**Background**

Our shops sell small drones to beginners and older children. Buyers want one that they can carry in a coat pocket, unfold and fly, with a live picture on their phone. We need a palm-sized folding camera quadcopter: a cheap product, about 200,000 a year. We are a toy and small-electronics firm with a tool room, plastics, metalwork and assembly lines, and the usual suppliers of pressed, turned and cast parts, boards, motors, batteries, optics, packaging and hardware.

**Goals**

- Hover for 0.09 h (about 5.4 minutes) on a charge, drawing 14.5 W at a nominal 3.7 V.
- Lift at least 1.5 times its own weight on a half-charged battery.
- Hold its height without help from the pilot.
- Send a 720p picture to a phone. The view tilts by hand from level to at least 55° down.
- Show the pilot which way it faces, and whether it is switched on.
- Fold and unfold by hand, and stay open in flight.

**Constraints**

- Folded, with propellers on: within 105 × 105 × 50 mm.
- Open, with propellers turning: within 160 mm square.
- Flying mass: 65 g at most.
- At least 4 mm between the floor and any part of hull or camera, at any camera angle.
- The battery is changed without tools, can't be connected the wrong way round, and charges outside the aircraft through our standard micro-USB B lead.
- Clip-on propeller guards will be designed later; leave them something to hold at each rotor.
- Dry use, indoors and in calm air outdoors.
- It should survive falls from 1.2 m onto a hard floor.
- Toy safety standards EN 71 and EN 62115 apply.
- A worn motor should be replaceable by a repair shop.

---

## What 57 g in the air asks for

I budget 57 g. Each rotor then carries 0.057 × 9.81 / 4 = 0.14 N in hover, and 0.24 N at 1.7 times the weight. The 14.5 W draw is 3.9 A at 3.7 V. A 0.45 Ah cell, used to 80%, gives 0.45 × 3.7 × 0.8 / 14.5 = 0.092 h, just over the target.

A fall from 1.2 m brings 0.057 × 9.81 × 1.2 = 0.67 J, perhaps onto one motor.

## The choices that set the layout

| Choice | Option | At the brief's limits | Result |
|---|---|---|---|
| Frame | Fixed arms | 143 mm across with propellers; 105 allowed | Out |
| | Arms folding at two heights | Front and rear arms differ, so each needs its own pair of hands | Out |
| | Arms folding at one height on upright pins | One arm serves two diagonal corners | Chosen |
| Propeller | 45 mm | Ideal hover power rises by 55/45, or 22%; the same cell falls short of 5 minutes | Out |
| | 55 mm | 92 mm folded, with the blades parallel and 30° off straight across | Chosen |
| Drive | Brushless motors | Six switches a motor, 24 in all | Too dear |
| | Geared brushed motors | Four more gear pairs, shafts and bearing sets | Out |
| | Direct coreless motors | One switch a motor | Chosen |
| Battery | Loose pouch under a hatch | A child handles a soft cell and its leads | Out |
| | Hard case sliding in from the tail | Cell enclosed, connector guided | Chosen |

## Two arms share one flank

The pivots stand at x ±24.2 and y ±29.7 mm. Each 24 mm arm opens 37° from square, which puts the rotors 124 mm apart on the diagonal. It folds 132° along the hull. The two motor axes on a side then lie 11.6 mm apart, and the loops on the pods, 5.6 mm from their axes, clear each other by 0.4 mm. An arm 0.5 mm longer would make them collide.

The blades must be turned parallel before folding. At 30° to the crosswise direction they span 92 mm; straight across, the left and right blades would overlap by 11 mm. The hull's waist is drawn in to ±16 mm for the pods. The inner guard lugs all but touch it, at 16.01 mm; mouldings vary by more than that 0.01 mm, so the lugs must be shortened or the waist drawn in further before the moulds are cut.

## Keeping an arm open

An upright pin takes thrust in the hinge's faces, so the catch sees only the motor's reaction: 1.2 mN m at full throttle and 3.3 stalled. With these rotor senses the reaction tends to fold every arm, so the catch must press.

A springy finger of the lower shell rides over two bumps on the arm's root. It stays bent by 0.2 mm at both ends of the fold. I estimate 9 mN m on the stop and about 20 to let go, both to be measured, new and after long storage, since ABS creeps under a lasting bend. A front arm hit from ahead therefore folds away at about 20 / 19.2 = 1 N.

A blow the other way lands on the heel. With about 5.5 mm² of contact, 45 MPa and a 4.3 mm lever, it holds 5.5 × 45 × 4.3 / 24 = 44 N at the motor. To stop a whole fall at that force takes 0.67 / 44 = 15 mm, more than the arm can give, so heel and stop must meet over a larger area.

The arm turns on a 3.5 mm post between two ears 6.1 mm apart; the arm is 6.0 deep. The pivot screw draws the upper shell onto the post's end, so it doesn't clamp the arm.

## Motor, propeller and the leg that shuts them in

The 7 × 20 mm motor stalls at 3.3 mN m. Hover needs about 0.7 and full throttle about 1.2 from a half-charged cell. Thrust and torque both rise with speed squared, so lift is about 1.2 / 0.7 = 1.7 times the weight.

The can is pushed up into a slotted sleeve, 6.92 mm in bore at its grip. The leg closes it from below: two pegs press into the arm, and a loop catches 0.25 mm behind a barb. Without cement the leg prises off again. The propeller presses onto the 1 mm shaft with a 0.95 mm bore.

## A battery that goes in one way up

The case has 2 mm bevels along its lower edges, and the bay has matching keys, so an inverted case stops short of the contacts. The socket is keyed to its notch in the case. A tongue under the case hooks 0.9 mm behind the hull's sill. The lid leaves 0.65 mm above the cell for swelling.

The charging port is in the case's floor, covered by the hull while the battery is in. Four stalled motors would draw 4 × 4.9 = 19.6 A, or 16 A through the supply's 0.06 ohm, under the 22 A at which the cell's protection trips. The controller must therefore hold the current to 10 A.

## Camera on two rings

Two 3 mm axles turn in half bearings between the lower shell and the nose insert. An O-ring on each, squeezed 0.2 mm above and below, gives the friction. Lugs stop the barrel at level and at 64° down. The floor gap is smallest at full tilt: the face's lower edge is then at 14.4 − 8.8 sin 64.5° − 3.3 cos 64.5° = 5.0 mm.

## Pieces and how they are made

| Pieces | Material | Process | What it asks of the shape |
|---|---|---|---|
| Upper and lower shell, nose insert, belly cover | ABS | Injection moulding | Walls about 1 mm; a slide for the camera's opening in the bow |
| Arms and legs, two hands each | ABS | Injection moulding | Split at half height, so the lead channel is open to the tool |
| Camera front, back, face | ABS | Injection moulding | Barrel parted through its tilt axis |
| Battery tray and lid | ABS | Injection moulding | Parted at the rim, then cemented |
| Propellers, two hands | PP | Injection moulding | Blades 0.8 mm thick over most of the outer half |
| Feet | TPE | Injection moulding | Soft barb stripped from the core |
| Flight, video and charge boards | FR4, 0.8 mm | Etched, reflowed | Notches in the flight and video boards for leads laid in from the side |
| Cell liner | PC film | Die cut | 0.3 mm, self-adhesive |
| Cell cushion, barometer foam | Foam | Die cut | Plain rounded rectangles |

At 200,000 a year moulds pay for themselves, and clips, springs and bearings come with the mouldings. Motors, cell, connector pair, switch, lamps, camera module, O-rings and 1.4 × 5 mm screws are bought.

## Leads that follow a fold

Two 0.7 mm leads leave each motor's base, climb a duct on the leg, run inside the arm and pass beside the post. A slack loop in the hull gives the 5 mm that folding draws. Near their ends they lie in notches in the flight board's edge, and they are soldered from above. The camera's 42 mm flex stands in an arch behind the barrel and goes down to the video board.

## Order of assembly, and repair

Camera and nose go onto the lower shell, then the video board and belly cover. The finished arms drop onto their posts. The flight board follows and its leads are soldered. The upper shell closes the hull with four pivot screws; propellers and battery come last.

To change a motor, the shop takes out the battery, pulls off that propeller, turns the others clear of the hull, undoes four screws, lifts off the upper shell, unsolders two leads, lifts out the arm and prises off the leg.

## Against the brief

| Target | Verdict |
|---|---|
| Hover 0.09 h at 14.5 W, 3.7 V | To be tested; 0.092 h worked out, almost no margin |
| Lift 1.5 times weight | To be tested; 1.7 estimated |
| Height hold | To be tested; barometer and inertial sensor fitted, firmware needed |
| 720p to a phone | Camera rated 720p; link to be tested |
| Tilt to 55° down | Met, 64° |
| Heading and power visible | Power met: three blue windows. Heading open: two white nose lamps show it from ahead, but the windows are arrowheads that point to the tail and must be turned round |
| Folds by hand, stays open | Catch force to be tested, once the guard lugs are sure to clear the waist |
| Folded 105 × 105 × 50 mm | Met with the blades parallel at 30°: 82 long, 92 wide, 43 high |
| Open 160 mm square | Met, 143 × 142 |
| 65 g | Met on the 57 g budget; weigh the first set |
| 4 mm over the floor | Met, 5.0 at full tilt |
| Battery change, polarity, micro-USB B | Met with a new latch. Its life isn't shown: each change strains the root by up to 1.5 × 1.8 × 0.9 / 12² = 1.7%, much for ABS; make the tongue longer or thinner, then test repeated changes |
| Hold for guards | Met, two lugs a rotor |
| Dry use | Met; vents are open, nothing is sealed |
| 1.2 m falls | To be tested once the snout is thickened and the heels are enlarged, as 44 N is too little for a fall on one motor; watch the heels, the hinge posts and the snout |
| EN 71, EN 62115 | Not met while a blocked motor relies on firmware; the rest to be tested |
| Motor replaceable | Met, with soldering |
| Cheap | Not costed |

Known weak spots: the blades are thicker outboard than their load needs, and should lose 0.3 mm there; the snout's wall thins to about 0.5 mm over the lens, and must be thickened before the fall tests; the centre of mass probably lies 1 mm behind the rotors' middle; and protection of a blocked motor depends on firmware. If that fails, one stalled motor draws 4.9 A, too little to trip the cell's protection but enough to burn a child's fingers; before release each motor needs a cut-out that works without firmware, which the model still lacks. A resettable fuse in each motor's lead isn't sure to do it. One that carries the 9 / 4 = 2.25 A of full throttle on a full cell may need twice that, 4.5 A, to trip; a blocked motor on a half-charged cell draws only about 4.9 × 3.7 / 4.2 = 4.3 A, and less at part throttle. Still to be worked out are a cut-out that goes by the motor's heat, or by a circuit that compares its current with the throttle, where it sits, and how hot the can gets before it acts.

design.py (build123d, millimetres) builds the pieces and their assembly, and ends with product, the parts list, where each made piece names the folder of its shop programs. Its other words: bodies: what moves as one, the first standing still; joins: how the copies of a body hold; joints: a tree, each at 0 in the pose drawn; after: joints that move first; holds_by: the pair that keeps a setting, or hand, or load; stops: copies that meet at the end of a range; followers: pushed along until they touch; cables: drawn only; order: each copy with the way it comes from, and how far; show: about six seconds of the product at work; comes_out: pulls right out; limbs: a latch, tab or flap that bends as part of its piece; yearly: how many are made in a year; spec: the ratings, loads, sizes and flows of such a product; drives: what moves each axis; tools: tool points with their payload; balances: it walks, flies, swims or balances. Part 1 of 2:

FILE: design.py
"""Mini folding camera quadcopter. The nose points to -y, the aircraft's left side to +x."""
from functools import cache
from math import acos, atan2, cos, degrees, hypot, radians, sin, tan

from build123d import *


# Mouldings
WALL, THIN, STOUT = 1.0, 0.9, 1.1
DRAFT, RIB_DRAFT = 1.0, 0.7                # degrees
PLAY, TIGHT = 0.2, 0.05                    # running and press fits
SEAM, SEAM_GAP = 25.2, 0.15                # height at which shells, arms and battery part
RIM = SEAM - SEAM_GAP
DIE_CORNER = 0.5                           # of die-cut pads

# Axes
PIVOT_X, PIVOT_Y = 24.2, 29.7
ARM_LENGTH, ARM_ANGLE = 24.0, 37.0
FOLD = 132.0
CAMERA_Y, CAMERA_Z, CAMERA_TILT = -31.0, 14.4, 6.5
# Corner: side, end, and the propeller's angle as it stands
CORNERS = {"front left": (1, -1, 79), "rear left": (1, 1, 133), "rear right": (-1, 1, 42), "front right": (-1, -1, 129)}

# Hull, seen from above at the seam
NOSE_Y, NOSE_R = -42.8, 60.0
NOSE_CORNER, SHOULDER, SHOULDER_END = (10.6, -41.8), (18.5, -33.3), (19.1, -13.7)
WAIST_X, WAIST_Y = 16.0, -9.7
HAUNCH = [(WAIST_X, 26.0), (18.8, 29.0), (18.8, 32.2), (11.0, 42.0)]
TAIL_Y, TAIL_R, TAIL_DRAFT = 39.3, 44.0, 3.0
RUMP_Y, RUMP_R, RUMP_SLOPE = 36.8, 30.0, 42.0          # the bevel round the tail, at the height of the ears
BACK = [(-45, 31.4), (-32, 33.7), (-18, 34.8), (0, 35.2), (16, 34.9), (30, 34.2), (43, 33.0)]
CREASE_X, FACET_SLOPE = 10.7, 14.0
SCOOP_X, SCOOP_R, SCOOP_LEAN = 15.5, 2.4, 10.0
NOSE_LIP = 30.3
BUTTON_Y, BUTTON_SIZE, BUTTON_CORNER, BUTTON_SLIT, BUTTON_NECK = 2.1, (9.0, 6.0), 2.2, 0.7, 4.0
TAB_SIZE = [size - 2 * BUTTON_SLIT for size in BUTTON_SIZE]
SYMBOL_R, SYMBOL_LINE, SYMBOL_DEPTH = 2.0, 0.45, 0.2
ARROW_Y, ARROW_PITCH, ARROW_LENGTH, ARROW_WIDTH, ARROW_CORNER = 11.1, 3.6, 3.0, 4.4, 0.3
SWITCH_Y, SWITCH_SIZE, SWITCH_HEIGHT, SWITCH_TRAVEL = 0.7, (4.2, 3.2, 1.8), 2.5, 0.15
PLUNGER_D, PLUNGER_GAP = 1.6, 0.25
BUTTON_ROOT = BUTTON_Y + BUTTON_SIZE[1] / 2 - 0.1
BUTTON_TRAVEL = round(degrees(atan2(PLUNGER_GAP + SWITCH_TRAVEL, BUTTON_ROOT - SWITCH_Y + PLUNGER_D / 2)), 1)

# Belly
BELLY, BELLY_X, CHIN_Z = 8.6, 13.5, 22.0
KEEL = [(SHOULDER[1], CHIN_Z), (-30.4, 19.6), (-25.8, BELLY), (23.8, BELLY), (27.0, 12.3), (28.8, RIM)]
SHOULDER_DRAFT, BILGE_Z = 6.0, 16.5
WELL_X, WELL_FRONT, WELL_REAR, DECK = 9.4, -23.4, 20.6, 16.1
CABLE_WINDOW = (-WELL_X + 0.3, WELL_X - 0.3, -23.0, -18.4)
FRAMES_Y = (-6.0, 4.0, 13.5)
VENTS, VENT_PITCH, VENT_SIZE = 6, 3.0, (10.0, 1.2)

# Ears and fold hinges; angles count from the open arm, away from the side to which it folds
EAR_R, EAR_ROOT, EAR_TOP, EAR_BOTTOM, EAR_BEVEL = 5.0, 16.0, 31.5, 20.1, 0.9
POCKET_X = 19.2
POST_D, POST_TOP, COLLAR_D, HINGE_PLAY = 3.5, 28.8, 5.3, 0.1
ROOT_R, HEEL_R, STOP_ANGLE, ROOT_PLATE = 3.6, 5.0, 105.0, 1.4
LEAD_SLOT_END = 272.0
FINGER_ANGLE, FINGER_RAMP = 162.0, 36.0
# The detent's finger at its flared foot, root and tip: height, radius of its nose, thickness, width, width of its nose
FINGER = [(EAR_BOTTOM + WALL - 0.1, 3.3, 2.6, 3.05, 2.55), (EAR_BOTTOM + WALL + 0.4, 3.66, 1.8, 3.0, 2.5), (28.0, 3.8, 0.9, 2.4, 1.2)]
BUMP_R, BUMP_HEIGHT, BUMP_LENGTH = 0.6, 0.6, 0.9
DETENT_PRELOAD = 0.2                       # the bumps are drawn so far into the finger, which holds the arm on its stops

# Screws, 1.4 x 5 for plastics
PILOT_D, CLEAR_D, HEAD_ROOM_D, BOSS_D, PILOT_DEPTH = 1.1, 1.7, 3.1, 3.4, 5.0
PIVOT_SEAT = POST_TOP + THIN

# Pegs: cemented in round holes; those of the nose and the legs crush the flats of hexagonal ones
PEG_D, PEG_HOLE_D, PEG_CRUSH = 1.2, 1.35, 0.1

# Arms, pods and legs
ARM_WIDTH, ARM_HALF, ARM_BEVEL = 6.0, 3.0, 0.8
LOWER_EAR_FACE, UPPER_EAR_FACE = SEAM - ARM_HALF - HINGE_PLAY / 2, SEAM + ARM_HALF + HINGE_PLAY / 2
ARM_PEGS, PEG_OFFSET, PEG_BOSS_D, PEG_LENGTH = (6.8, 13.5), -1.0, 3.5, 1.6
POD_R, POD_TOP, POD_LIP_R = 4.6, 34.7, 2.3
LEG_SIDE = [(POD_R, SEAM), (4.54, 18.5), (4.45, 13.5), (3.55, 4.1)]
POD_SLOT_WIDTH, POD_SLOT_Z = 1.5, 28.4
LEG_SLOT_WIDTH, LEG_SLOT_Z, LEG_SLOT_FLARE, LEG_GROOVE_R = 0.9, 17.5, 1.5, 4.1
SIDE_LUG_R, SIDE_LUG_WIDTH, SIDE_LUG_Z = 6.0, 2.7, (-1.3, 1.5)
CATCH_R, CATCH_WIDTH, CATCH_Z, CATCH_CORNER = 5.6, 4.6, (-3.3, 2.7), 0.8     # the leg's loop, which snaps over a barb of the sleeve
CATCH_WINDOW, CATCH_BARB = (CATCH_WIDTH - 2 * WALL, SEAM + CATCH_Z[1] - WALL), 0.3
CATCH_BARB_TOP = CATCH_WINDOW[1] - PLAY    # leaves the loop's bar room to drop in over the barb
CATCH_ROOT = SEAM - 1.7                    # the loop's legs stand free of the wall down to here
DUCT_REACH, DUCT_WIDTH, DUCT_KNEE, DUCT_CORNER = 6.0, 3.6, 12.3, 0.7
FOOT_TOP, FOOT_STEP, FOOT_D, FOOT_TIP_D = LEG_SIDE[-1][1], 2.6, 5.2, 4.0
FOOT_STEM_D, FOOT_BARB, LEG_FLOOR = 2.4, 0.3, 1.3

# Motors and propellers
MOTOR_D, MOTOR_LENGTH, SHAFT_D, SHAFT_LENGTH = 7.0, 20.0, 1.0, 6.5
MOTOR_TOP, MOTOR_SEAT, MOTOR_SEAT_D = POD_TOP - WALL, 2.6, 6.92     # the slotted sleeve grips the can under its lip
MOTOR_BASE = MOTOR_TOP - MOTOR_LENGTH
MOTOR_LEDGE = MOTOR_BASE - 0.3
LEAD_D, LEAD_BEND = 0.7, 2.15              # 26 AWG motor leads
HUB_D, HUB_NECK_D, HUB_BOTTOM, HUB_TOP, BLADE_Z = 4.0, 3.0, 35.0, 42.7, 38.6
# Blade stations: radius, chord seen from above, pitch angle, and thickness. Outboard the blade is 0.3 thicker than it need be for its load
BLADE = [(1.0, 2.6, 38, 1.3), (3.5, 4.2, 32, 1.1), (7.5, 5.9, 24, 0.95), (12.5, 6.7, 19, 0.85), (18.0, 6.3, 16, 0.8),
         (22.5, 5.0, 14, 0.8), (25.5, 3.4, 13, 0.8), (26.9, 2.0, 12, 0.78), (27.5, 0.8, 12, 0.65)]
# The aerofoil: share of the chord from the trailing edge, and share of the thickness
AEROFOIL = [(0, 0.26), (0.08, 0.62), (0.22, 0.93), (0.55, 1.0), (0.85, 0.94), (0.96, 0.62), (1, 0.26)]
BLADE_CAMBER, BLADE_CONING, HUB_WAIST = 0.04, 1.3, BLADE_Z - 1.9

# Nose and camera
NOSE_LEAN, CORNER_LEAN, BROW_Z = 15.0, 8.0, 23.4
ARCH_R, ARCH_SLOPE = 42.0, 28.0
LAMP_X, LAMP_Z, LAMP_SEAT, LAMP_WINDOW = 13.8, 26.0, -31.4, (2.6, 2.8)
LAMP_D, LAMP_FLANGE_D, LAMP_BORE, LAMP_LEGS, LAMP_PITCH = 3.0, 3.8, 3.6, 1.4, 2.54
DRUM_R, DRUM_X, CHEEK_X = 6.2, 8.85, 12.6
CHEEK_IN = DRUM_X + 0.15
AXLE_D, AXLE_END, AXLE_HUB_D, CHEEK_PEG_Z = 3.0, 11.4, 5.0, 4.3
RING_CORD, RING_SQUEEZE, RING_X = 1.0, 0.2, 10.6       # an O-ring on each axle holds the tilt
GLAND_R, GLAND_DEPTH = AXLE_D / 2 + RING_CORD - RING_SQUEEZE, AXLE_D / 2 + RING_CORD + PLAY
SNOUT_LENGTH, FACE_SIZE, FACE_CORNER, SNOUT_ROOT = 8.8, (16.2, 6.7), 1.3, (17.3, 10.0, 2.6)
FACE_RIM, FACE_RECESS, LENS_HOLE_D = 0.55, 0.3, 3.3
SENSOR_SIZE, SENSOR_Y = (8.0, 2.2), -1.3   # the 8 x 8 module stands close behind the face
LENS = [(7.0, -5.2), (5.6, -7.0)]          # its lens holder and lens barrel: diameter and front
FLEX_TAIL, LUG_WIDTH = 12.5, 1.6           # the flex is 6 wide, and its whole way passes the wider tail
DRUM_PEG_X, FLEX_SLOT = 6.4, (FLEX_TAIL + 0.5, -2.8, -1.7)
BRIDGE = DRUM_R + 0.3
LUG_Z = (DECK - CAMERA_Z, DECK - CAMERA_Z + STOUT)     # tilt stops
TILT_RANGE = degrees(acos(LUG_Z[1] / BRIDGE))

# Battery
CELL, CELL_Y, CELL_RIB, CELL_RIB_X = (20.0, 38.0, 8.0), 13.0, 1.3, (2.0, 6.6)     # 0.65 over the cell lets it swell
CELL_FRONT, CELL_REAR = CELL_Y - CELL[1] / 2, CELL_Y + CELL[1] / 2
LINER, CUSHION = (18.0, CELL[1], 0.3), (18.0, 5.0, 1.5)     # under and ahead of the cell
CASE_X, CASE_FRONT, CASE_BOTTOM, CASE_TOP, CASE_RAKE = 11.3, -13.6, DECK + 0.15, 28.3, 30.0
CASE_FLOOR = CASE_BOTTOM + THIN
LINER_Z = CASE_FLOOR + CELL_RIB
CELL_Z = LINER_Z + LINER[2]
CASE_LEAD, LID_LEAD = 0.9, 0.6             # lead-ins
CASE_KEY = 2.0                             # the bevelled lower edges let the case in one way up only
BAY_X, BAY_WALL_Z = CASE_X + PLAY, (11.0, 27.4)
RAMP_X, RAMP_ANGLE = 6.5, 30.0
HOOD_X, HOOD_Y, HOOD_CORNER, HOOD_GAP = 13.6, 30.1, (10.8, 31.8), 0.25
RAIL_X = 8.5
# The latch: root, knee and tip; thickness at the root and from the knee on, where it dips
LATCH_Y, LATCH_THICK, LATCH_WIDTH, LATCH_DIP = (14.0, 22.0, 33.4), (1.8, 1.3), 10.0, 12.0
SILL, BARB, BARB_Y, LATCH_LIFT, LATCH_TRAVEL = 14.9, 0.9, 26.0, 5.7, 2.1
GRIP_RIBS, GRIP_PITCH, GRIP_HEIGHT = 3, 1.8, 0.5
CONNECTOR, CONNECTOR_KEY, PIN_PITCH, PIN_D = (7.4, 3.4), 0.8, 3.0, 1.5     # keyed 3.0 mm pitch battery connector
SOCKET_LENGTH, PLUG_LENGTH, LEG_HOLE_D, LEG_TIP = 4.5, 3.8, 1.6, 0.5
PLUG_Y = CASE_FRONT - 0.3

# Boards
BOARD_THICK = 0.8
FLIGHT_Z, FLIGHT_X, FLIGHT_Y = 28.7, 13.5, (-29.0, 24.0)
FLIGHT_SCREWS = [(-7.0, -15.9), (7.0, -15.9)]
FLIGHT_TOP = FLIGHT_Z + BOARD_THICK
MOTOR_PADS = {1: (20.0, 22.2), -1: (-21.4, -23.6)}     # y of each motor's plus and minus, rear and front
MOTOR_PAD_X = 12.2
RELIEF_Y, RELIEF_D = {end: plus - end * 4.6 for end, (plus, _) in MOTOR_PADS.items()}, 1.5     # the leads are laid into these notches from the side
LAMP_PADS, LAMP_PAD_Y = (5.2, 7.2), -20.6
POLES = (-PIN_PITCH / 2, PIN_PITCH / 2)    # x of the battery's plus and minus
SUPPLY_PADS = [(x, PLUG_Y - PLUG_LENGTH / 2) for x in POLES]
RADIO_PAD = (-12.1, -11.4)
BAROMETER, FOAM = (-8.0, 11.0), (6.0, 6.0, 3.0)
VIDEO_Z, VIDEO_X, VIDEO_Y = BELLY + 2.1, WELL_X - 0.4, (WELL_FRONT + 0.5, WELL_REAR - 0.5)
VIDEO_SCREWS = [(6.5, -6.6), (-6.5, WELL_REAR - 2.9)]
VIDEO_PADS = [(-7.0, -18.8), (-7.0, -20.8), (-8.0, -19.8), (-8.0, -21.8)]
FLEX_SOCKET_Y, AERIAL_SOCKET = -13.4, (-6.1, 1.9)
COVER_SEAT, ANTENNA_NOTCH = VIDEO_Z - THIN, (5.0, 3.0)
ANTENNA_EXIT, ANTENNA_TIP = (WELL_X + 0.6, -1.5), (18.2, 24.0, 6.3)
# The charge board stands upright in the battery's front end, and faces forward; its own y is the height
CHARGE_X, CHARGE_Z, CHARGE_CORNER = 9.9, (CASE_FLOOR, CASE_TOP - THIN - PLAY), 1.6
CHARGE_FACE = CASE_FRONT + SOCKET_LENGTH
BULKHEAD_Y, BULKHEAD_TOP = CHARGE_FACE + BOARD_THICK + PLAY / 2, SEAM - 1.2
SOCKET_PADS, CELL_PADS = [(x, SEAM) for x in POLES], [(-5.4, SEAM), (5.4, SEAM)]
USB_X, USB_PORT, CHARGE_LAMP_X, CHARGE_LAMP_D = -3.6, (8.4, 3.4), 3.2, 1.2     # the port takes a micro-USB B socket

FAR = 60.0
CUT, KEEP = Mode.SUBTRACT, Mode.INTERSECT


def slope(angle):
    return tan(radians(angle))


def polar(r, angle):
    return r * cos(radians(angle)), r * sin(radians(angle))


def sketch(points, plane=Plane.XY):
    """A closed outline on a plane, facing along the plane's normal."""
    area = sum(a[0] * b[1] - b[0] * a[1] for a, b in zip(points, points[1:] + points[:1]))
    return Face(Wire.make_polygon([plane.from_local_coords(p) for p in (points if area > 0 else points[::-1])]))


def level(z):
    return Plane.XY.offset(z)


def across(y):
    """The upright plane at y, with x and z as its axes; it faces the nose."""
    return Plane.XZ.offset(-y)


def box(x0, x1, y0, y1):
    x0, x1, y0, y1 = *sorted((x0, x1)), *sorted((y0, y1))
    return [(x0, y0), (x1, y0), (x1, y1), (x0, y1)]


def both_sides(half):
    return half + [(-x, y) for x, y in reversed(half)]


def inset(points, by):
    """A counter-clockwise outline with its edges moved inward, all alike or each by its own distance."""
    by = by if isinstance(by, list) else [by] * len(points)
    lines = []
    for (x0, y0), (x1, y1), d in zip(points, points[1:] + points[:1], by):
        length = hypot(x1 - x0, y1 - y0)
        nx, ny = (y0 - y1) / length, (x1 - x0) / length
        lines.append((nx, ny, nx * x0 + ny * y0 + d))
    return [((c * e - f * b) / (a * e - d * b), (a * f - d * c) / (a * e - d * b)) for (a, b, c), (d, e, f) in zip(lines[-1:] + lines, lines)]


def pad(points, start, end, taper=0.0, plane=Plane.XY):
    """An outline extruded from start to end along a plane's normal; it narrows toward end by taper."""
    base = plane.offset(start)
    with BuildPart() as p:
        extrude(sketch(points, base), end - start, dir=plane.z_dir)
        if taper:
            sides = p.faces().filter_by(lambda f: abs(f.normal_at().dot(plane.z_dir)) < 0.01)
            draft(sides, base, taper if end > start else -taper)
    return p.part


def turned(profile, at=(0, 0)):
    """A profile of radii and heights revolved about the upright axis through at."""
    with BuildPart() as p:
        revolve(sketch(profile, Plane.XZ), Axis.Z)
    return Pos(*at) * p.part


def pin(d, start, end, at=(0, 0), taper=0.0):
    """An upright round of diameter d at start, which narrows toward end by taper."""
    return turned([(0, start), (d / 2, start), (d / 2 - abs(end - start) * slope(taper), end), (0, end)], at)


def peg(d, start, end, at=(0, 0)):
    """An upright peg with a lead-in at its end."""
    lead = 0.3 if end > start else -0.3
    return turned([(0, start), (d / 2, start), (d / 2, end - lead), (d / 2 - 0.2, end), (0, end)], at)


def socket(start, end, at):
    """A hexagonal hole whose flats a peg crushes."""
    with BuildPart() as p:
        with BuildSketch(level(start)):
            with Locations(at):
                RegularPolygon((PEG_D - PEG_CRUSH) / 2, 6, major_radius=False)
        extrude(amount=end - start)
    return p.part


def lengthwise(upright):
    """Lays an upright shape along y: its heights become y, and its y becomes -z."""
    return Rot(-90, 0, 0) * upright


def crosswise(upright):
    """Lays an upright shape along x."""
    return Rot(0, 90, 0) * upright


def pair(shape):
    return [shape, shape.mirror(Plane.YZ)]


def hinge_place(side, end):
    x, y = polar(1, ARM_ANGLE)
    return Pos(side * PIVOT_X, end * PIVOT_Y) * Rot(0, 0, degrees(atan2(end * y, side * x)))


def at_hinges(shape):
    """A feature drawn at one fold hinge, patterned to all four."""
    rear = pair(hinge_place(1, 1) * shape)
    return rear + [s.mirror(Plane.XZ) for s in rear]


def on_line(a, b, x):
    return x, a[1] + (b[1] - a[1]) * (x - a[0]) / (b[0] - a[0])


# ---------------------------------------------------------------- skins; each takes the depth under the outer surface

PROW = on_line(SHOULDER, NOSE_CORNER, 6.0)
SHOULDER_ROOT = on_line(SHOULDER_END, (WAIST_X, WAIST_Y), 11.0)


@cache
def roof(depth):
    """All that lies under the arched back and its two facets."""
    with BuildPart() as p:
        for lean, mode in ((0, Mode.ADD), (FACET_SLOPE, KEEP), (-FACET_SLOPE, KEEP)):
            lift = CREASE_X * abs(slope(lean)) + FAR / 2 * slope(lean) - depth / cos(radians(lean))
            with BuildSketch(Plane.YZ.offset(-FAR / 2)):
                with BuildLine():
                    back = Spline([(y, z + lift) for y, z in BACK])
                    Polyline(back @ 1, (BACK[-1][0], lift), (BACK[0][0], lift), back @ 0)
                make_face()
            extrude(amount=FAR / cos(radians(lean)), dir=(1, 0, -slope(lean)), mode=mode)
    return p.part


@cache
def scoop(depth):
    """The hollow along the left side of the back, behind the shoulder."""
    r, centre = SCOOP_R + depth, Vector(SCOOP_X, EAR_TOP + SCOOP_R)
    top = centre + Vector(*polar(r, 180 + SCOOP_LEAN))
    shoulder = inset(both_sides([(SHOULDER_END[0] + 5, -FAR), on_line(SHOULDER_END, SHOULDER_ROOT, SHOULDER_END[0] + 5), SHOULDER_ROOT]), depth)
    with BuildPart() as p:
        with BuildSketch(across(FAR)):
            with BuildLine():
                hollow = RadiusArc(top, centre - Vector(0, r), -r)
                Polyline(hollow @ 1, (22, EAR_TOP - depth), (22, 38), (top.X - (38 - top.Y) * slope(SCOOP_LEAN), 38), top)
            make_face()
        extrude(amount=FAR - SHOULDER_END[1] + 10)
        add(pad(shoulder, SEAM, 40, DRAFT), mode=CUT)
    return p.part


@cache
def upper_skin(depth):
    """The hull above the seam, tail included."""
    plan = both_sides([PROW, SHOULDER, SHOULDER_END, (WAIST_X, WAIST_Y), *HAUNCH])
    top, rump_r = 37.0, RUMP_R - depth / cos(radians(RUMP_SLOPE)) + (EAR_TOP - SEAM) * slope(RUMP_SLOPE)
    with BuildPart() as rump:
        add(pad(box(-FAR, FAR, HAUNCH[0][1], FAR), SEAM, top))
        add(pin(2 * rump_r, SEAM, top, (0, RUMP_Y - RUMP_R), RUMP_SLOPE), mode=CUT)
    with BuildPart() as p:
        add(pad(inset(plan, depth), SEAM, top, DRAFT))
        add(pin(2 * (NOSE_R - depth), SEAM, top, (0, NOSE_Y + NOSE_R), DRAFT), mode=KEEP)
        add(pin(2 * (TAIL_R - depth), SEAM, top, (0, TAIL_Y - TAIL_R), TAIL_DRAFT), mode=KEEP)
        add(roof(depth), mode=KEEP)
        add([rump.part, *pair(scoop(depth * STOUT / WALL))], mode=CUT)
    return p.part


@cache
def ear(depth, start, end):
    """A round-ended ear from the seam to its bevelled outer face."""
    way, r, bevel = 1 if end > start else -1, EAR_R - depth * THIN, EAR_BEVEL - 0.45 * depth
    face = end - way * depth
    side = r - (abs(face - start) - bevel) * slope(DRAFT)
    flank = [(r, start), (side, face - way * bevel), (side - bevel, face)]
    with BuildPart() as p:
        extrude(sketch(both_sides(flank), Plane.YZ), -EAR_ROOT + depth)
        revolve(sketch([(0, start), *flank, (0, face)], Plane.YZ), Axis((0, 0, 0), (0, 0, -1)), 180)
    return p.part


def wall_line(v, x=POCKET_X):
    """The point of a lengthwise wall that lies v beside the hinge's centre line."""
    c, s = polar(1, ARM_ANGLE)
    return (x - PIVOT_X + v * s) / c, v


def arm_pocket(reach=EAR_R + 1):
    """The room between the ears in which an arm swings; the stub that it leaves is the stop."""
    return [wall_line(-reach), (reach, -reach), (reach, reach), polar(reach / sin(radians(STOP_ANGLE)), STOP_ANGLE), polar(ROOT_R, STOP_ANGLE), wall_line(ROOT_R - 0.1)]


def pilot(mouth, end, at=(0, 0)):
    """The cored hole for a screw."""
    return pin(PILOT_D + 0.05, mouth, end, at, RIB_DRAFT)


def pocket_wall(start, end):
    inner, (u, v), (du, dv) = POCKET_X - STOUT - 0.1, wall_line(-1), polar(STOUT + 0.1, -ARM_ANGLE)
    return pad([wall_line(-EAR_R + 0.5), (u, v), (u - du, v - dv), wall_line(-EAR_R + 0.5, inner)], start, end, RIB_DRAFT)


@cache
def lower_skin(depth):
    """The hull under the seam: a tub with shoulders at both ends."""
    over = RIM + 2
    section = both_sides([(BELLY_X - 0.7, BELLY), (BELLY_X + 0.12, BELLY + 0.7), (WAIST_X + (over - RIM) * (WAIST_X - BELLY_X) / (RIM - BELLY), over)])
    keel = [on_line(*KEEL[:2], SHOULDER[1] - 8), *KEEL[1:-1], on_line(*KEEL[-2:], KEEL[-1][0] + 1)]
    front = both_sides([on_line(SHOULDER_END, SHOULDER, SHOULDER[0] - 0.2), SHOULDER_END, SHOULDER_ROOT])
    rear = both_sides([(WAIST_X - 2, HAUNCH[0][1] - 2), *HAUNCH[1:]])
    bilge = both_sides([(BELLY_X, BILGE_Z - 0.7), (SHOULDER_END[0] + 1, EAR_BOTTOM + 1.2), (SHOULDER_END[0] + 1.1, over)])
    with BuildPart() as shoulders:
        add(pad(inset(front, depth), RIM, BILGE_Z - 2, SHOULDER_DRAFT))
        add(pad(inset(bilge, depth), -FAR, FAR, plane=Plane.XZ), mode=KEEP)
    with BuildPart() as haunches:
        add(pad(inset(rear, depth), RIM, EAR_BOTTOM + depth, SHOULDER_DRAFT))
        add(pin(2 * (TAIL_R - depth), RIM, BELLY, (0, TAIL_Y - TAIL_R), CASE_RAKE), mode=KEEP)
    with BuildPart() as p:
        add(pad(inset(section, depth), -FAR, FAR, plane=Plane.XZ))
        add(shoulders.part)
        add(pad(inset(keel, depth), -FAR, FAR, plane=Plane.YZ), mode=KEEP)
        add(haunches.part)
        add(pad(box(-FAR, FAR, SHOULDER[1], FAR), 0, RIM), mode=KEEP)
    return p.part


def well(depth):
    """The belly's compartment for the video board, grown by depth."""
    return pad(inset(box(-WELL_X, WELL_X, WELL_FRONT, WELL_REAR), -depth), BELLY, DECK - WALL + depth, DRAFT)


@cache
def nose_skin(depth):
    """The leaning nose under the upper shell's lip, arched over the camera."""
    top = NOSE_LIP - 0.1
    plan = both_sides([PROW, on_line(NOSE_CORNER, SHOULDER, SHOULDER[0] + 3)])
    chin = on_line((SHOULDER[1], CHIN_Z), (NOSE_Y + 3, BROW_Z), NOSE_Y - 3)
    underside = [chin, on_line(chin, (SHOULDER[1], CHIN_Z), SHOULDER[1] + 3), (SHOULDER[1] + 3, 40), (chin[0], 40)]
    arch = Pos(0, SHOULDER[1], CHIN_Z + 0.2) * Rot(-ARCH_SLOPE, 0, 0) * Pos(0, 0, -ARCH_R) * lengthwise(pin(2 * (ARCH_R + depth), -20, 20))
    with BuildPart() as p:
        add(pad(inset(plan, depth + 0.1), top, CHIN_Z - 1, CORNER_LEAN))
        add(pin(2 * (NOSE_R - depth - 0.1), top, CHIN_Z - 1, (0, NOSE_Y + NOSE_R), NOSE_LEAN), mode=KEEP)
        add(pad(inset(underside, depth), -FAR, FAR, plane=Plane.YZ), mode=KEEP)
        add(arch, mode=CUT)
        add(pad(box(-SHOULDER[0] + WALL, SHOULDER[0] - WALL, -FAR, SHOULDER[1]), 0, FAR), mode=KEEP)
    return p.part


# ---------------------------------------------------------------- body

def hood_plan(depth):
    return inset(both_sides([(HOOD_CORNER[0], HOOD_Y), (HOOD_X, HOOD_CORNER[1]), (HOOD_X, FAR)]), depth)


def bump_way():
    """The room in which the detent's bumps pass the upper stop."""
    return pin(2 * (ROOT_R + BUMP_HEIGHT + HINGE_PLAY), SEAM - 1, UPPER_EAR_FACE)


def battery_ramp():
    """Steers the battery's nose under the flight board."""
    front, rear, low = FLIGHT_Y[1] + 0.4, HOOD_Y - HOOD_GAP, FLIGHT_Z - 0.1
    side = [(front - 1, low), (front + 0.5, low), (rear + 1, low + (rear + 0.5 - front) * slope(RAMP_ANGLE)), (rear + 1, 40), (front - 1, 40)]
    return pad(box(RAMP_X - 0.65, RAMP_X + 0.65, front - 0.1, rear - 0.05), 36, low - 1, RIB_DRAFT) & pad(side, 0, FAR, plane=Plane.YZ)


def pivot_counterbore():
    return pin(HEAD_ROOM_D + 0.1, EAR_TOP + 1, PIVOT_SEAT, taper=DRAFT)


def detent_finger():
    """A tapered spring that stands beside the arm's root, with a ramp on each side of its nose."""
    sections = []
    for z, nose, thick, width, land in FINGER:
        half = [(nose, land / 2), (nose + (width - land) / 2 * slope(FINGER_RAMP), width / 2), (nose + thick, width / 2)]
        sections.append(sketch(half + [(r, -v) for r, v in reversed(half)], level(z)))
    with BuildPart() as p:
        loft(sections, ruled=True)
    return Rot(0, 0, FINGER_ANGLE) * p.part


def make_upper_shell():
    with BuildPart() as room:
        add(upper_skin(WALL))
        add(at_hinges(ear(STOUT, SEAM, EAR_TOP)))
    with BuildPart() as symbol:
        with BuildSketch(level(EAR_TOP)):
            with Locations((0, BUTTON_Y)):
                Circle(SYMBOL_R)
                Circle(SYMBOL_R - SYMBOL_LINE, mode=CUT)
                Rectangle(4 * SYMBOL_LINE, SYMBOL_R + 0.3, align=(Align.CENTER, Align.MIN), mode=CUT)
                Rectangle(SYMBOL_LINE, SYMBOL_R, align=(Align.CENTER, Align.MIN))
        extrude(amount=6)
        add(roof(SYMBOL_DEPTH), mode=CUT)
    with BuildPart() as inside:
        # the button's plunger over the power switch, and ribs that hold the flight board down
        add(pin(PLUNGER_D, 36, FLIGHT_TOP + SWITCH_HEIGHT + PLUNGER_GAP, (0, SWITCH_Y), DRAFT))
        for y in FRAMES_Y[1:]:
            add(pair(pad(box(FLIGHT_X - 2, FLIGHT_X + 0.5, y - 0.65, y + 0.65), 36, FLIGHT_TOP + 0.05, RIB_DRAFT)))
        add(pair(battery_ramp()))
        add(upper_skin(WALL / 2), mode=KEEP)
    with BuildPart() as p:
        add(upper_skin(0))
        add(at_hinges(ear(0, SEAM, EAR_TOP)))
        add(room.part, mode=CUT)
        add(at_hinges(pocket_wall(EAR_TOP - WALL / 2, SEAM)))
        add(at_hinges(pad(arm_pocket(), SEAM - 1, UPPER_EAR_FACE)), mode=CUT)
        add(at_hinges(bump_way()), mode=CUT)
        add(pad(box(-FAR, FAR, -FAR, SHOULDER[1]), SEAM - 1, NOSE_LIP) & pad(box(-POCKET_X, POCKET_X, -FAR, 0), 0, FAR), mode=CUT)
        add(pad(hood_plan(-HOOD_GAP), SEAM, 40), mode=CUT)
        # screw bosses with a socket for each post
        add(at_hinges(pin(POST_D + 2 * STOUT + 0.2, EAR_TOP - WALL / 2, UPPER_EAR_FACE, taper=DRAFT)))
        add(at_hinges(pivot_counterbore()), mode=CUT)
        add(at_hinges(turned([(0, SEAM), (POST_D / 2 + 0.3, SEAM), (POST_D / 2 + 0.3, POST_TOP - 0.65), (POST_D / 2 + 0.05, POST_TOP - 0.3), (POST_D / 2 + 0.05, POST_TOP),
                              (CLEAR_D / 2, POST_TOP), (CLEAR_D / 2, EAR_TOP), (0, EAR_TOP)])), mode=CUT)
        add(inside.part)
        # the slit that frees the power button's tab, and the three lamp windows
        with BuildSketch(level(EAR_TOP + 2)) as openings:
            with Locations([(0, ARROW_Y + k * ARROW_PITCH) for k in range(3)]):
                Polygon((-ARROW_WIDTH / 2, -ARROW_LENGTH / 2), (ARROW_WIDTH / 2, -ARROW_LENGTH / 2), (0, ARROW_LENGTH / 2), align=None)
            fillet(openings.vertices(), ARROW_CORNER)
            with Locations((0, BUTTON_Y)):
                RectangleRounded(*BUTTON_SIZE, BUTTON_CORNER)
                RectangleRounded(*TAB_SIZE, BUTTON_CORNER - BUTTON_SLIT, mode=CUT)
                Rectangle(BUTTON_NECK, BUTTON_SIZE[1], align=(Align.CENTER, Align.MIN), mode=CUT)
        extrude(amount=4, mode=CUT)
        add(symbol.part, mode=CUT)
    return p.part


def bay():
    """The battery's way through the tail, with keys in its lower corners and a sill for the latch."""
    notch, key = LATCH_WIDTH / 2 + 0.6, CASE_KEY - 0.1
    section = both_sides([(notch, SILL), (notch + 0.1, DECK), (BAY_X - key, DECK), (BAY_X + 0.1, DECK + key + 0.1), (BAY_X + 0.55, SEAM + 1)])
    return pad(section, -WELL_REAR - 2 * WALL, -FAR, plane=Plane.XZ)


def bay_wall():
    """Guides the battery, and fences off the slack of the rear motor leads."""
    (foot, top), end = BAY_WALL_Z, KEEL[-1][0]
    section = [(BAY_X - 0.1, BELLY), (WAIST_X, BELLY), (WAIST_X, foot), (BAY_X + 1.14, foot), (BAY_X + 0.08 + THIN, top), (BAY_X + 0.08, top)]
    side = [(FRAMES_Y[-1], BELLY), (end, BELLY), (end, RIM), (end - 3, top), (FRAMES_Y[-1], top)]
    lead_in = [(0, end - 3), (BAY_X - 0.3, end - 3), (BAY_X + 0.5, end + 1), (0, end + 1)]
    with BuildPart() as p:
        add(pad(section, 0, -FAR, plane=Plane.XZ))
        add(pad(side, 0, FAR, plane=Plane.YZ), mode=KEEP)
        add(pad(lead_in, BELLY, top + 1, -RIB_DRAFT), mode=CUT)
    return p.part


def hood_relief():
    """Lowers the rim under the battery's hood, with a ramp at the tail."""
    ramp, low = TAIL_Y - 4.5, RIM - 0.3
    with BuildPart() as p:
        add(pad(box(-HOOD_X - 0.5, HOOD_X + 0.5, HOOD_Y, TAIL_Y), SEAM, RIM - 2, 5))
        add(pad([(0, low), (ramp, low), (ramp + 2.5, low - 1), (FAR, low - 1), (FAR, FAR), (0, FAR)], -FAR, FAR, plane=Plane.YZ), mode=KEEP)
    return p.part


def stop_block():
    """Thickens the ear's wall where the heel strikes it."""
    v = ROOT_R - 0.03
    return pad([(0, v), (-2.0, v), (-3.8, EAR_R - 0.6), (0, EAR_R - 0.6)], EAR_BOTTOM + WALL / 2, RIM, RIB_DRAFT)


def camera_notch():
    """The opening in the bow for the drum and the nose insert's cheeks."""
    return pad(both_sides([(CHEEK_X + 1, -FAR), (CHEEK_X + 0.1, CAMERA_Y), (CHEEK_IN + 0.07, CAMERA_Y), (CHEEK_IN, WELL_FRONT - THIN + 0.1)]), BELLY - 2, RIM)


def rear_cheek():
    return pad(box(CHEEK_IN - PLAY, CHEEK_X, CAMERA_Y - 1, WELL_FRONT - 0.3), CAMERA_Z + DRUM_R, BELLY, RIB_DRAFT)


def rear_cheek_core():
    return pad(box(CHEEK_IN + WALL, CHEEK_X - WALL, CAMERA_Y + GLAND_DEPTH + STOUT, WELL_FRONT - WALL - 0.3), CAMERA_Z + DRUM_R, BELLY + WALL, RIB_DRAFT)


def axle_seats():
    return Pos(0, CAMERA_Y, CAMERA_Z) * crosswise(pin(AXLE_D + PLAY, -RING_X, RING_X))


def glands(depth):
    """Pockets behind (+) or ahead of (-) the cheeks' seam. Roof and floor squeeze the friction rings, so these don't push the nose off."""
    return pair(pad(box(CHEEK_IN + WALL, CHEEK_X - WALL, CAMERA_Z - GLAND_R, CAMERA_Z + GLAND_R), -CAMERA_Y, -CAMERA_Y - depth, DRAFT, Plane.XZ))


CHEEK_PEGS = [(side * (CHEEK_IN + CHEEK_X) / 2, -CAMERA_Z + dz) for side in (1, -1) for dz in (CHEEK_PEG_Z, -CHEEK_PEG_Z)]


def cheek_sockets():
    return [lengthwise(socket(CAMERA_Y - 0.2, CAMERA_Y + 2.4, at)) for at in CHEEK_PEGS]


def post_cores():
    """Holes that core the posts from below."""
    return at_hinges(pin(1.7, EAR_BOTTOM - 1, POST_TOP - PILOT_DEPTH - WALL, taper=DRAFT)) + [pin(1.8, DECK - WALL - 1, FLIGHT_Z - PILOT_DEPTH - WALL, at, DRAFT) for at in FLIGHT_SCREWS]


def make_lower_shell():
    with BuildPart() as room:
        add(lower_skin(WALL))
        add(at_hinges(ear(WALL, RIM, EAR_BOTTOM)))
        add(well(WALL), mode=CUT)
    with BuildPart() as frames:
        # frames guide the battery; tail walls close the haunches
        for y in FRAMES_Y:
            add(pair(pad(box(BAY_X - 0.1, WAIST_X, y - 0.65, y + 0.65), BELLY, RIM, RIB_DRAFT)))
        add(pair(pad(box(BAY_X - 1, BAY_X + WALL + 0.45, KEEL[-1][0] - 1.5, FAR), EAR_BOTTOM, RIM, RIB_DRAFT)))
        add(lower_skin(WALL / 2), mode=KEEP)
    with BuildPart() as fences:
        add(pair(bay_wall()))
        add(lower_skin(WALL / 2).fuse(pad(box(-FAR, FAR, 0, FAR), RIM, FAR)), mode=KEEP)
    with BuildPart() as p:
        add(lower_skin(0))
        add(at_hinges(ear(0, RIM, EAR_BOTTOM)))
        add(room.part, mode=CUT)
        add(frames.part)
        add(at_hinges(pocket_wall(EAR_BOTTOM + WALL / 2, RIM)))
        add(at_hinges(stop_block()))
        add(at_hinges(pad(arm_pocket(), LOWER_EAR_FACE, SEAM + 1)), mode=CUT)
        add(at_hinges(detent_finger()))
        add([bay(), hood_relief()], mode=CUT)
        add(fences.part)
        # cheeks with half bearings for the camera
        add(pair(rear_cheek()))
        add([camera_notch(), axle_seats(), *glands(GLAND_DEPTH), *pair(rear_cheek_core()), *cheek_sockets()], mode=CUT)
        # video board's well, its bosses and the cable window
        add(well(0), mode=CUT)
        add(pad(box(*CABLE_WINDOW), DECK - WALL - 1, DECK + 1), mode=CUT)
        for at in VIDEO_SCREWS:
            add(pin(BOSS_D, DECK - WALL / 2, VIDEO_Z + BOARD_THICK, at, DRAFT))
            add(pilot(VIDEO_Z + BOARD_THICK, DECK - THIN + 0.1, at), mode=CUT)
        # pivot posts on thrust collars
        add(at_hinges(turned([(0, EAR_BOTTOM + WALL / 2), (COLLAR_D / 2, EAR_BOTTOM + WALL / 2), (COLLAR_D / 2 - 0.05, LOWER_EAR_FACE), (POST_D / 2, LOWER_EAR_FACE),
                              (POST_D / 2 - 0.06, POST_TOP - 0.3), (POST_D / 2 - 0.3, POST_TOP), (0, POST_TOP)])))
        add(at_hinges(pilot(POST_TOP, POST_TOP - PILOT_DEPTH)), mode=CUT)
        # the frames rise past the seam: they carry the flight board and locate the upper shell
        for y in FRAMES_Y:
            add(pair(pad(box(BAY_X + 0.08, WAIST_X - WALL - PLAY, y - 0.47, y + 0.47), RIM, FLIGHT_Z, RIB_DRAFT)))
        for at in FLIGHT_SCREWS:
            add(pin(BOSS_D + 0.3, DECK - WALL / 2, FLIGHT_Z, at, RIB_DRAFT))
            add(pilot(FLIGHT_Z, FLIGHT_Z - PILOT_DEPTH, at), mode=CUT)
        # end wall of the bay, under the battery plug
        add(pad(box(-FLIGHT_SCREWS[1][0], FLIGHT_SCREWS[1][0], CASE_FRONT - STOUT - 0.1, CASE_FRONT + 0.05), DECK - WALL / 2, SEAM - CONNECTOR[1] / 2 - 0.5, RIB_DRAFT))
        add(post_cores(), mode=CUT)
    return p.part


def lamp_windows():
    w, h = LAMP_WINDOW
    return pair(pad(box(LAMP_X - w / 2, LAMP_X + w / 2, LAMP_Z - h / 2, LAMP_Z + h / 2), -NOSE_Y, -LAMP_SEAT + LAMP_BORE, RIB_DRAFT, Plane.XZ))


def front_cheek_cores():
    return glands(1.7 - DRUM_R)


def lamp_bores():
    return pair(lengthwise(pin(LAMP_D + PLAY, LAMP_SEAT - LAMP_BORE, LAMP_SEAT, (LAMP_X, -LAMP_Z))))


def make_nose():
    with BuildPart() as cheek:
        add(Pos(0, CAMERA_Y, CAMERA_Z) * crosswise(turned([(0, 0), (DRUM_R, 0), (DRUM_R, CHEEK_X + 0.02), (0, CHEEK_X + 0.02)])))
        fillet(cheek.faces().sort_by(Axis.X)[-1].edges(), 0.8)
        add(pad(box(0, CHEEK_X + 0.1, SHOULDER[1], CAMERA_Y), CAMERA_Z + DRUM_R / 2, CHIN_Z))
        add(pad(box(CHEEK_IN, CHEEK_X - 0.02, 0, FAR), -CAMERA_Y, -NOSE_Y, RIB_DRAFT, Plane.XZ), mode=KEEP)
    with BuildPart() as holders:
        add(pair(lengthwise(pin(LAMP_D + 2 * WALL + 0.5, NOSE_Y, LAMP_SEAT, (LAMP_X, -LAMP_Z), DRAFT))))
        add(nose_skin(WALL / 2).fuse(pad(box(-FAR, FAR, SHOULDER[1], 0), 0, FAR)), mode=KEEP)
    with BuildPart() as p:
        add(nose_skin(0))
        add(nose_skin(STOUT), mode=CUT)
        # bridge over the drum, and the two cheeks that shut its bearings
        add(pad([(SHOULDER[1] - 0.3, CAMERA_Z + BRIDGE + 0.05), (CAMERA_Y, CAMERA_Z + BRIDGE), (CAMERA_Y, CHIN_Z), (SHOULDER[1] - 0.3, CHIN_Z + 1.1)], -CHEEK_X + 0.2, CHEEK_X - 0.2, plane=Plane.YZ))
        add(pair(cheek.part))
        add([axle_seats(), *front_cheek_cores()], mode=CUT)
        add([lengthwise(peg(PEG_D, CAMERA_Y - 0.2, CAMERA_Y + 2.2, at)) for at in CHEEK_PEGS])
        # lamp holders and windows
        add(holders.part)
        add([*lamp_bores(), *lamp_windows()], mode=CUT)
        # tongues behind the upper shell's lip
        y = NOSE_Y + WALL + 0.55
        add(pair(pad([(y - 0.7, NOSE_LIP - 1.3), (y + WALL, NOSE_LIP - 1.1), (y + WALL, NOSE_LIP + 0.6), (y, NOSE_LIP + 0.6), (y, NOSE_LIP - 0.1), (y - 0.7, NOSE_LIP - 0.1)], 2, 5, plane=Plane.YZ)))
    return p.part


def cover_counterbores():
    return [pin(HEAD_ROOM_D, BELLY, COVER_SEAT, at, DRAFT) for at in VIDEO_SCREWS]


def make_belly_cover():
    """A vented lid that clamps the video board"""
    plan = inset(box(-WELL_X, WELL_X, WELL_FRONT, WELL_REAR), [PLAY, PLAY, 2 * PLAY, PLAY])     # the rear gap takes the gate's stub
    with BuildPart() as p:
        add(pad(plan, BELLY, VIDEO_Z - 0.2, DRAFT))
        add(pad(inset(plan, WALL), VIDEO_Z, BELLY + WALL, DRAFT), mode=CUT)
        fillet(p.edges().filter_by_position(Axis.Z, BELLY + WALL - 0.01, BELLY + WALL + 0.01), 0.4)
        for at in VIDEO_SCREWS:
            add(pin(HEAD_ROOM_D + 2 * THIN, BELLY + WALL / 2, VIDEO_Z, at, DRAFT))
            add(pin(CLEAR_D, BELLY, VIDEO_Z, at), mode=CUT)
        add(cover_counterbores(), mode=CUT)
        with BuildSketch(level(BELLY)):
            with Locations((0, sum(y for _, y in VIDEO_SCREWS) / 2)):
                with GridLocations(0, VENT_PITCH, 1, VENTS):
                    SlotOverall(*VENT_SIZE)
            with Locations(ANTENNA_EXIT):
                SlotOverall(*ANTENNA_NOTCH)
        extrude(amount=3, mode=CUT)
    return p.part


# ---------------------------------------------------------------- arms

POD = (ARM_LENGTH, 0)


def beam(depth, way):
    """The upper or lower half of the arm's bevelled beam."""
    half, high, bevel = ARM_WIDTH / 2 - depth, ARM_HALF - depth, ARM_BEVEL - depth / 2
    side = half - (high - bevel) * slope(DRAFT)
    return pad(both_sides([(half, SEAM), (side, SEAM + way * (high - bevel)), (side - bevel, SEAM + way * high)]), 0, ARM_LENGTH, plane=Plane.YZ)


def arm_half(way):
    """What arm and leg have alike: beam, root with its heel, and the guard's lugs."""
    face, k = SEAM + way * ARM_HALF, way > 0
    with BuildPart() as heel:
        add(pin(2 * HEEL_R, SEAM, face, taper=DRAFT))
        add(pad([(0, 0), (2 * HEEL_R, 0), (2 * HEEL_R, 2 * HEEL_R), polar(2 * HEEL_R, STOP_ANGLE)], SEAM, face), mode=KEEP)
    with BuildPart() as side_lugs:
        add(pad(box(ARM_LENGTH - SIDE_LUG_WIDTH / 2, ARM_LENGTH + SIDE_LUG_WIDTH / 2, -SIDE_LUG_R, SIDE_LUG_R), SEAM, SEAM + SIDE_LUG_Z[k], 3))
        fillet(side_lugs.faces().sort_by(Axis.Z)[-1 if k else 0].edges(), 0.6)
    with BuildPart() as p:
        add(beam(0, way))
        add(pin(2 * ROOT_R, SEAM, face))
        add([heel.part, side_lugs.part])
    return p.part


def arm_room(way):
    """The leads' channel along the beam and round the post."""
    with BuildPart() as p:
        add(beam(STOUT, way))
        add(pad(box(-FAR, ROOT_R - 0.4, -FAR, FAR), SEAM + way * (ARM_HALF - ROOT_PLATE), SEAM + way * ARM_HALF), mode=CUT)
        add(pin(2 * (ROOT_R - THIN), SEAM, SEAM + way * (ARM_HALF - ROOT_PLATE), taper=DRAFT))
    return p.part


def eye(way):
    """The upper eye is the smaller, by the post's draft."""
    face, r = SEAM + way * ARM_HALF, (POST_D + HINGE_PLAY) / 2 - 0.04 * (way > 0)
    return turned([(0, SEAM), (r, SEAM), (r, face - way * 0.25), (r + 0.25, face), (0, face)])


def three_slots(profile, width, flare):
    """Slots through the pod's wall, one outward and two at 120 degrees; they widen from a round end toward the open one."""
    (_, closed), (_, opened) = profile[0], profile[-1]
    with BuildPart() as p:
        add(pad(box(0, FAR, -width / 2, width / 2), closed, opened, -flare))
        fillet(p.edges().filter_by(Axis.X).filter_by_position(Axis.Z, closed - 0.01, closed + 0.01), 0.45 * width)
        add(pad([*profile, (POD_R + 0.3, opened), (POD_R + 0.3, closed)], -POD_R, POD_R, plane=Plane.XZ), mode=KEEP)
    return [Pos(*POD) * Rot(0, 0, a) * p.part for a in (0, 120, 240)]


def pod_slots():
    return three_slots([(MOTOR_D / 2 - 0.08, POD_SLOT_Z), (MOTOR_D / 2 - 0.42, POD_TOP + 1)], POD_SLOT_WIDTH, RIB_DRAFT)


def leg_slots():
    """Grooves beside the motor, open vents under it."""
    floor = [(LEG_GROOVE_R, LEG_SLOT_Z), (LEG_GROOVE_R - 0.07, MOTOR_BASE), (MOTOR_D / 2 - 0.43, MOTOR_BASE), (FOOT_D / 2 - 0.6, FOOT_TOP - 1)]
    return three_slots(floor, LEG_SLOT_WIDTH, LEG_SLOT_FLARE)


def motor_sleeve_bore():
    r = MOTOR_SEAT_D / 2
    return turned([(0, SEAM), (r + 0.15, SEAM), (r + 0.08, MOTOR_TOP - MOTOR_SEAT - 0.4), (r, MOTOR_TOP - MOTOR_SEAT), (r, MOTOR_TOP), (POD_LIP_R, MOTOR_TOP), (POD_LIP_R, POD_TOP), (0, POD_TOP)], POD)


def bump_offset():
    """The angle between a bump and the finger when the bump has bent it by its preload."""
    (_, nose, _, _, land), (c, s) = FINGER[-1], polar(1, FINGER_RAMP)
    return degrees(acos(((nose + DETENT_PRELOAD) * c - land / 2 * s - BUMP_R) / (ROOT_R + BUMP_HEIGHT - BUMP_R))) - FINGER_RAMP


def bumps():
    """Where the detent's bumps for the open and the folded arm lie on the root."""
    return [polar(ROOT_R + BUMP_HEIGHT - BUMP_R, a) for a in (FINGER_ANGLE + bump_offset(), FINGER_ANGLE + FOLD - bump_offset())]


def outward(profile, width):
    """A profile of radii and heights, turned about the pod and kept to a width on its outer side."""
    return turned(profile, POD) & pad(box(ARM_LENGTH, FAR, -width / 2, width / 2), 0, FAR)


def catch_barb():
    width, top = CATCH_WINDOW[0], CATCH_BARB_TOP
    return outward([(POD_R - 0.5, SEAM), (POD_R - 0.05, SEAM), (POD_R + CATCH_BARB, top - 0.35), (POD_R + CATCH_BARB, top), (POD_R - 0.5, top)], width - 2 * PLAY)


@cache
def make_arm_b():
    """Rear left and front right: folds clockwise, seen from above."""
    with BuildPart() as p:
        add(pin(2 * POD_R, SEAM, POD_TOP, POD, RIB_DRAFT))
        fillet(p.edges().sort_by(Axis.Z)[-1], 0.4)
        add([arm_half(1), catch_barb()])
        add([pin(2 * BUMP_R, SEAM + ARM_HALF - BUMP_LENGTH, SEAM + ARM_HALF, at) for at in bumps()])
        add([arm_room(1), motor_sleeve_bore(), eye(1), *pod_slots()], mode=CUT)
        for x in ARM_PEGS:
            add(pin(PEG_BOSS_D, SEAM + ARM_HALF - WALL, SEAM, (x, PEG_OFFSET), DRAFT))
            add(socket(SEAM, SEAM + ARM_HALF - STOUT, (x, PEG_OFFSET)), mode=CUT)
    return p.part


def make_arm_a():
    with BuildPart() as p:
        mirror(make_arm_b(), Plane.XZ)
    return p.part

def duct(depth):
    """The raised way in which the leads climb from the motor's base to the beam."""
    reach, half, knee = ARM_LENGTH - DUCT_REACH + depth, DUCT_WIDTH / 2 - depth, DUCT_KNEE + 0.45 * depth
    with BuildPart() as p:
        add(pad(box(reach - 0.1, ARM_LENGTH, -half - 0.05, half + 0.05), SEAM - WALL * (not depth), knee - 3, RIB_DRAFT))
        if not depth:
            fillet(p.edges().filter_by(lambda e: e.length > 2 * DUCT_REACH).group_by(Axis.X)[0], DUCT_CORNER)
        add(pad([(reach - 1, knee + 1), (reach + 4, knee - 4), (reach - 1, knee - 4)], -POD_R, POD_R, plane=Plane.XZ), mode=CUT)
    return p.part


def leg_room():
    r, floor = (MOTOR_D + PLAY / 2) / 2, FOOT_TOP + LEG_FLOOR
    with BuildPart() as p:
        add(turned([(0, SEAM), (r + 0.11, SEAM), (r, MOTOR_LEDGE), (r - 0.4, MOTOR_LEDGE), (FOOT_D / 2 - 0.2, floor), (FOOT_STEM_D / 2, floor), (FOOT_STEM_D / 2, FOOT_TOP), (0, FOOT_TOP)], POD))
        add([duct(THIN), arm_room(-1)])
    return p.part


def lead_slot():
    fan = [polar(ROOT_R + 1, STOP_ANGLE + (LEAD_SLOT_END - STOP_ANGLE) * k / 4) for k in range(5)]
    return pad([(0, 0), *fan], SEAM, SEAM - ARM_HALF + ROOT_PLATE)


def catch_loop():
    """Rises past the seam, just clear of the sleeve."""
    (low, top), inner, (width, bar) = (SEAM + z for z in CATCH_Z), POD_R + 0.05, CATCH_WINDOW
    side = [(POD_R - 0.2, low), (CATCH_R - 0.05, CATCH_ROOT - 0.1), (CATCH_R, SEAM), (CATCH_R - 0.05, top - 0.25), (CATCH_R - 0.3, top), (inner + 0.2, top),
            (inner, top - 0.4), (inner, SEAM), (POD_R - 0.2, SEAM)]
    with BuildPart() as p:
        with BuildSketch(Plane.YZ.offset(ARM_LENGTH)):
            with Locations((0, top)):
                RectangleRounded(CATCH_WIDTH, 10, CATCH_CORNER, align=(Align.CENTER, Align.MAX))
            with Locations((0, bar)):
                Rectangle(width, 10, align=(Align.CENTER, Align.MAX), mode=CUT)
        extrude(amount=2 * POD_R)
        add(turned(side, POD), mode=KEEP)
    return p.part


def catch_reliefs():
    """Notches in the wall behind the loop's legs, which let them bend."""
    behind = turned([(0, CATCH_ROOT), (POD_R + 0.02, CATCH_ROOT), (POD_R + 0.05, SEAM), (0, SEAM)], POD)
    return [behind & pad(box(ARM_LENGTH + 1, FAR, side * (CATCH_WINDOW[0] / 2 - 0.2), side * (CATCH_WIDTH / 2 + 0.2)), SEAM, CATCH_ROOT, 3) for side in (1, -1)]


@cache
def make_leg_b():
    with BuildPart() as p:
        with BuildSketch(Plane.XZ.shift_origin((*POD, 0))):
            with BuildLine():
                side = Spline(LEG_SIDE)
                Polyline(side @ 1, (0, FOOT_TOP), (0, SEAM), side @ 0)
            make_face()
        revolve(axis=Axis((*POD, 0), (0, 0, 1)))
        fillet(p.edges().sort_by(Axis.Z)[0], 0.5)
        add([arm_half(-1), duct(0), catch_loop()])
        add([leg_room(), eye(-1), lead_slot(), *leg_slots(), *catch_reliefs()], mode=CUT)
        for x in ARM_PEGS:
            add(pin(PEG_BOSS_D - 0.95, SEAM - ARM_HALF + WALL / 2 + 0.2, SEAM, (x, PEG_OFFSET), DRAFT))
            add(peg(PEG_D, SEAM, SEAM + PEG_LENGTH, (x, PEG_OFFSET)))
    return p.part


def make_leg_a():
    with BuildPart() as p:
        mirror(make_leg_b(), Plane.XZ)
    return p.part


def make_foot():
    stem, floor = FOOT_STEM_D / 2, FOOT_TOP + LEG_FLOOR
    with BuildPart() as p:
        add(turned([(0, 0), (FOOT_TIP_D / 2 - 0.1, 0), (FOOT_TIP_D / 2, FOOT_STEP), (FOOT_D / 2 - 0.05, FOOT_STEP), (FOOT_D / 2, FOOT_TOP), (stem, FOOT_TOP),
                    (stem, floor), (stem + FOOT_BARB, floor), (stem + FOOT_BARB, floor + 0.3), (stem - 0.3, floor + 1.4), (0, floor + 1.4)]))
        fillet(p.edges().sort_by(Axis.Z)[0], 0.7)
    return p.part


# ---------------------------------------------------------------- rotors

def make_motor_can():
    """Steel can with its magnet, bushes and brush cap; z = 0 is the front face."""
    r, bore, base = MOTOR_D / 2, SHAFT_D / 2 + 0.02, -MOTOR_LENGTH
    with BuildPart() as p:
        add(turned([(bore, 0.6), (1.2, 0.6), (1.2, 0), (r - 0.3, 0), (r, -0.3), (r, base), (0, base), (0, base + 1.9), (r - 0.35, base + 1.9),
                    (r - 0.35, -0.8), (2.5, -0.8), (2.5, base + 4.1), (bore, base + 4.1)]))
    return p.part


def make_motor_rotor():
    """Shaft, commutator disc and ironless cup winding."""
    s, disc = SHAFT_D / 2, 4 - MOTOR_LENGTH
    with BuildPart() as p:
        add(turned([(0, SHAFT_LENGTH), (s - 0.15, SHAFT_LENGTH), (s, SHAFT_LENGTH - 0.3), (s, disc), (2.65, disc), (2.65, -1.6), (3.0, -1.6),
                    (3.0, disc - 0.9), (0.8, disc - 0.9), (0.8, disc - 2), (0, disc - 2)]))
    return p.part


def blade_section(radius, chord, pitch, thick):
    """A cambered aerofoil; the round leading edge, at +y, is the higher one."""
    def skin(side):
        heights = [(s - 0.5) * chord * slope(pitch) + 4 * s * (1 - s) * BLADE_CAMBER * chord + side * share * thick / 2 for s, share in AEROFOIL]
        return [Vector(radius, (s - 0.5) * chord, BLADE_Z + radius * slope(BLADE_CONING) + z) for (s, _), z in zip(AEROFOIL, heights)]
    upper, lower = skin(1), skin(-1)[::-1]
    spread = [s for s, _ in AEROFOIL]
    return Face(Wire([Edge.make_spline(upper, parameters=spread), Edge.make_line(upper[-1], lower[0]),
                      Edge.make_spline(lower, parameters=[1 - s for s in reversed(spread)]), Edge.make_line(lower[-1], upper[0])]))


@cache
def make_propeller_b():
    """Turns counter-clockwise, seen from above."""
    r = HUB_D / 2
    with BuildPart() as blade:
        loft([blade_section(*station) for station in BLADE])
    with BuildPart() as p:
        add(turned([(0, HUB_BOTTOM), (HUB_NECK_D / 2, HUB_BOTTOM), (r, HUB_WAIST), (r, BLADE_Z + 1), (r - 0.05, HUB_TOP), (0, HUB_TOP)]).rotate(Axis.Z, 90))
        fillet(p.edges().sort_by(Axis.Z)[-1], 0.8)
        with PolarLocations(0, 2):
            add(blade.part)
        bore = (SHAFT_D - TIGHT) / 2
        add(turned([(0, HUB_BOTTOM), (bore + 0.25, HUB_BOTTOM), (bore, HUB_BOTTOM + 0.4), (bore, HUB_TOP), (0, HUB_TOP)]), mode=CUT)
    return p.part


def make_propeller_a():
    with BuildPart() as p:
        mirror(make_propeller_b(), Plane.XZ)
    return p.part


# ---------------------------------------------------------------- camera; the origin lies on the tilt axis

def drum(depth, way):
    """The front (-1) or rear (1) half of the barrel."""
    with BuildPart() as p:
        add(crosswise(pin(2 * (DRUM_R - depth), -DRUM_X - 1, DRUM_X + 1)))
        add(pad(box(-DRUM_X + depth, DRUM_X - depth, -FAR, FAR), 0, -way * (DRUM_R + 1), RIB_DRAFT, Plane.XZ), mode=KEEP)
    return p.part


SNOUT_END = -SNOUT_LENGTH + FACE_RECESS + WALL


def snout(depth):
    """The tapering hood between the barrel and the face."""
    with BuildPart() as p:
        for y, (w, h) in ((-SNOUT_ROOT[2], SNOUT_ROOT[:2]), (SNOUT_END, FACE_SIZE)):
            with BuildSketch(across(y)):
                RectangleRounded(w - 2 * depth, h - 2.1 * depth, FACE_CORNER - 0.7 * depth)
        loft(ruled=True)
    return p.part


def lens_room():
    (holder, step), (barrel, front) = LENS
    return lengthwise(turned([(0, 0), (holder / 2 + 0.15, 0), (holder / 2 + 0.1, step - 0.1), (barrel / 2 + 0.12, step - 0.1), (barrel / 2 + 0.1, front - 0.1), (0, front - 0.1)]))


def sensor_room():
    """Lets the module's square base into the barrel's wall"""
    size, thick = SENSOR_SIZE
    width, height = size / 2 + 0.5, size / 2 + PLAY / 2
    return pad(box(-width, width, -height, height), -SENSOR_Y + thick, 0, -RIB_DRAFT, Plane.XZ)
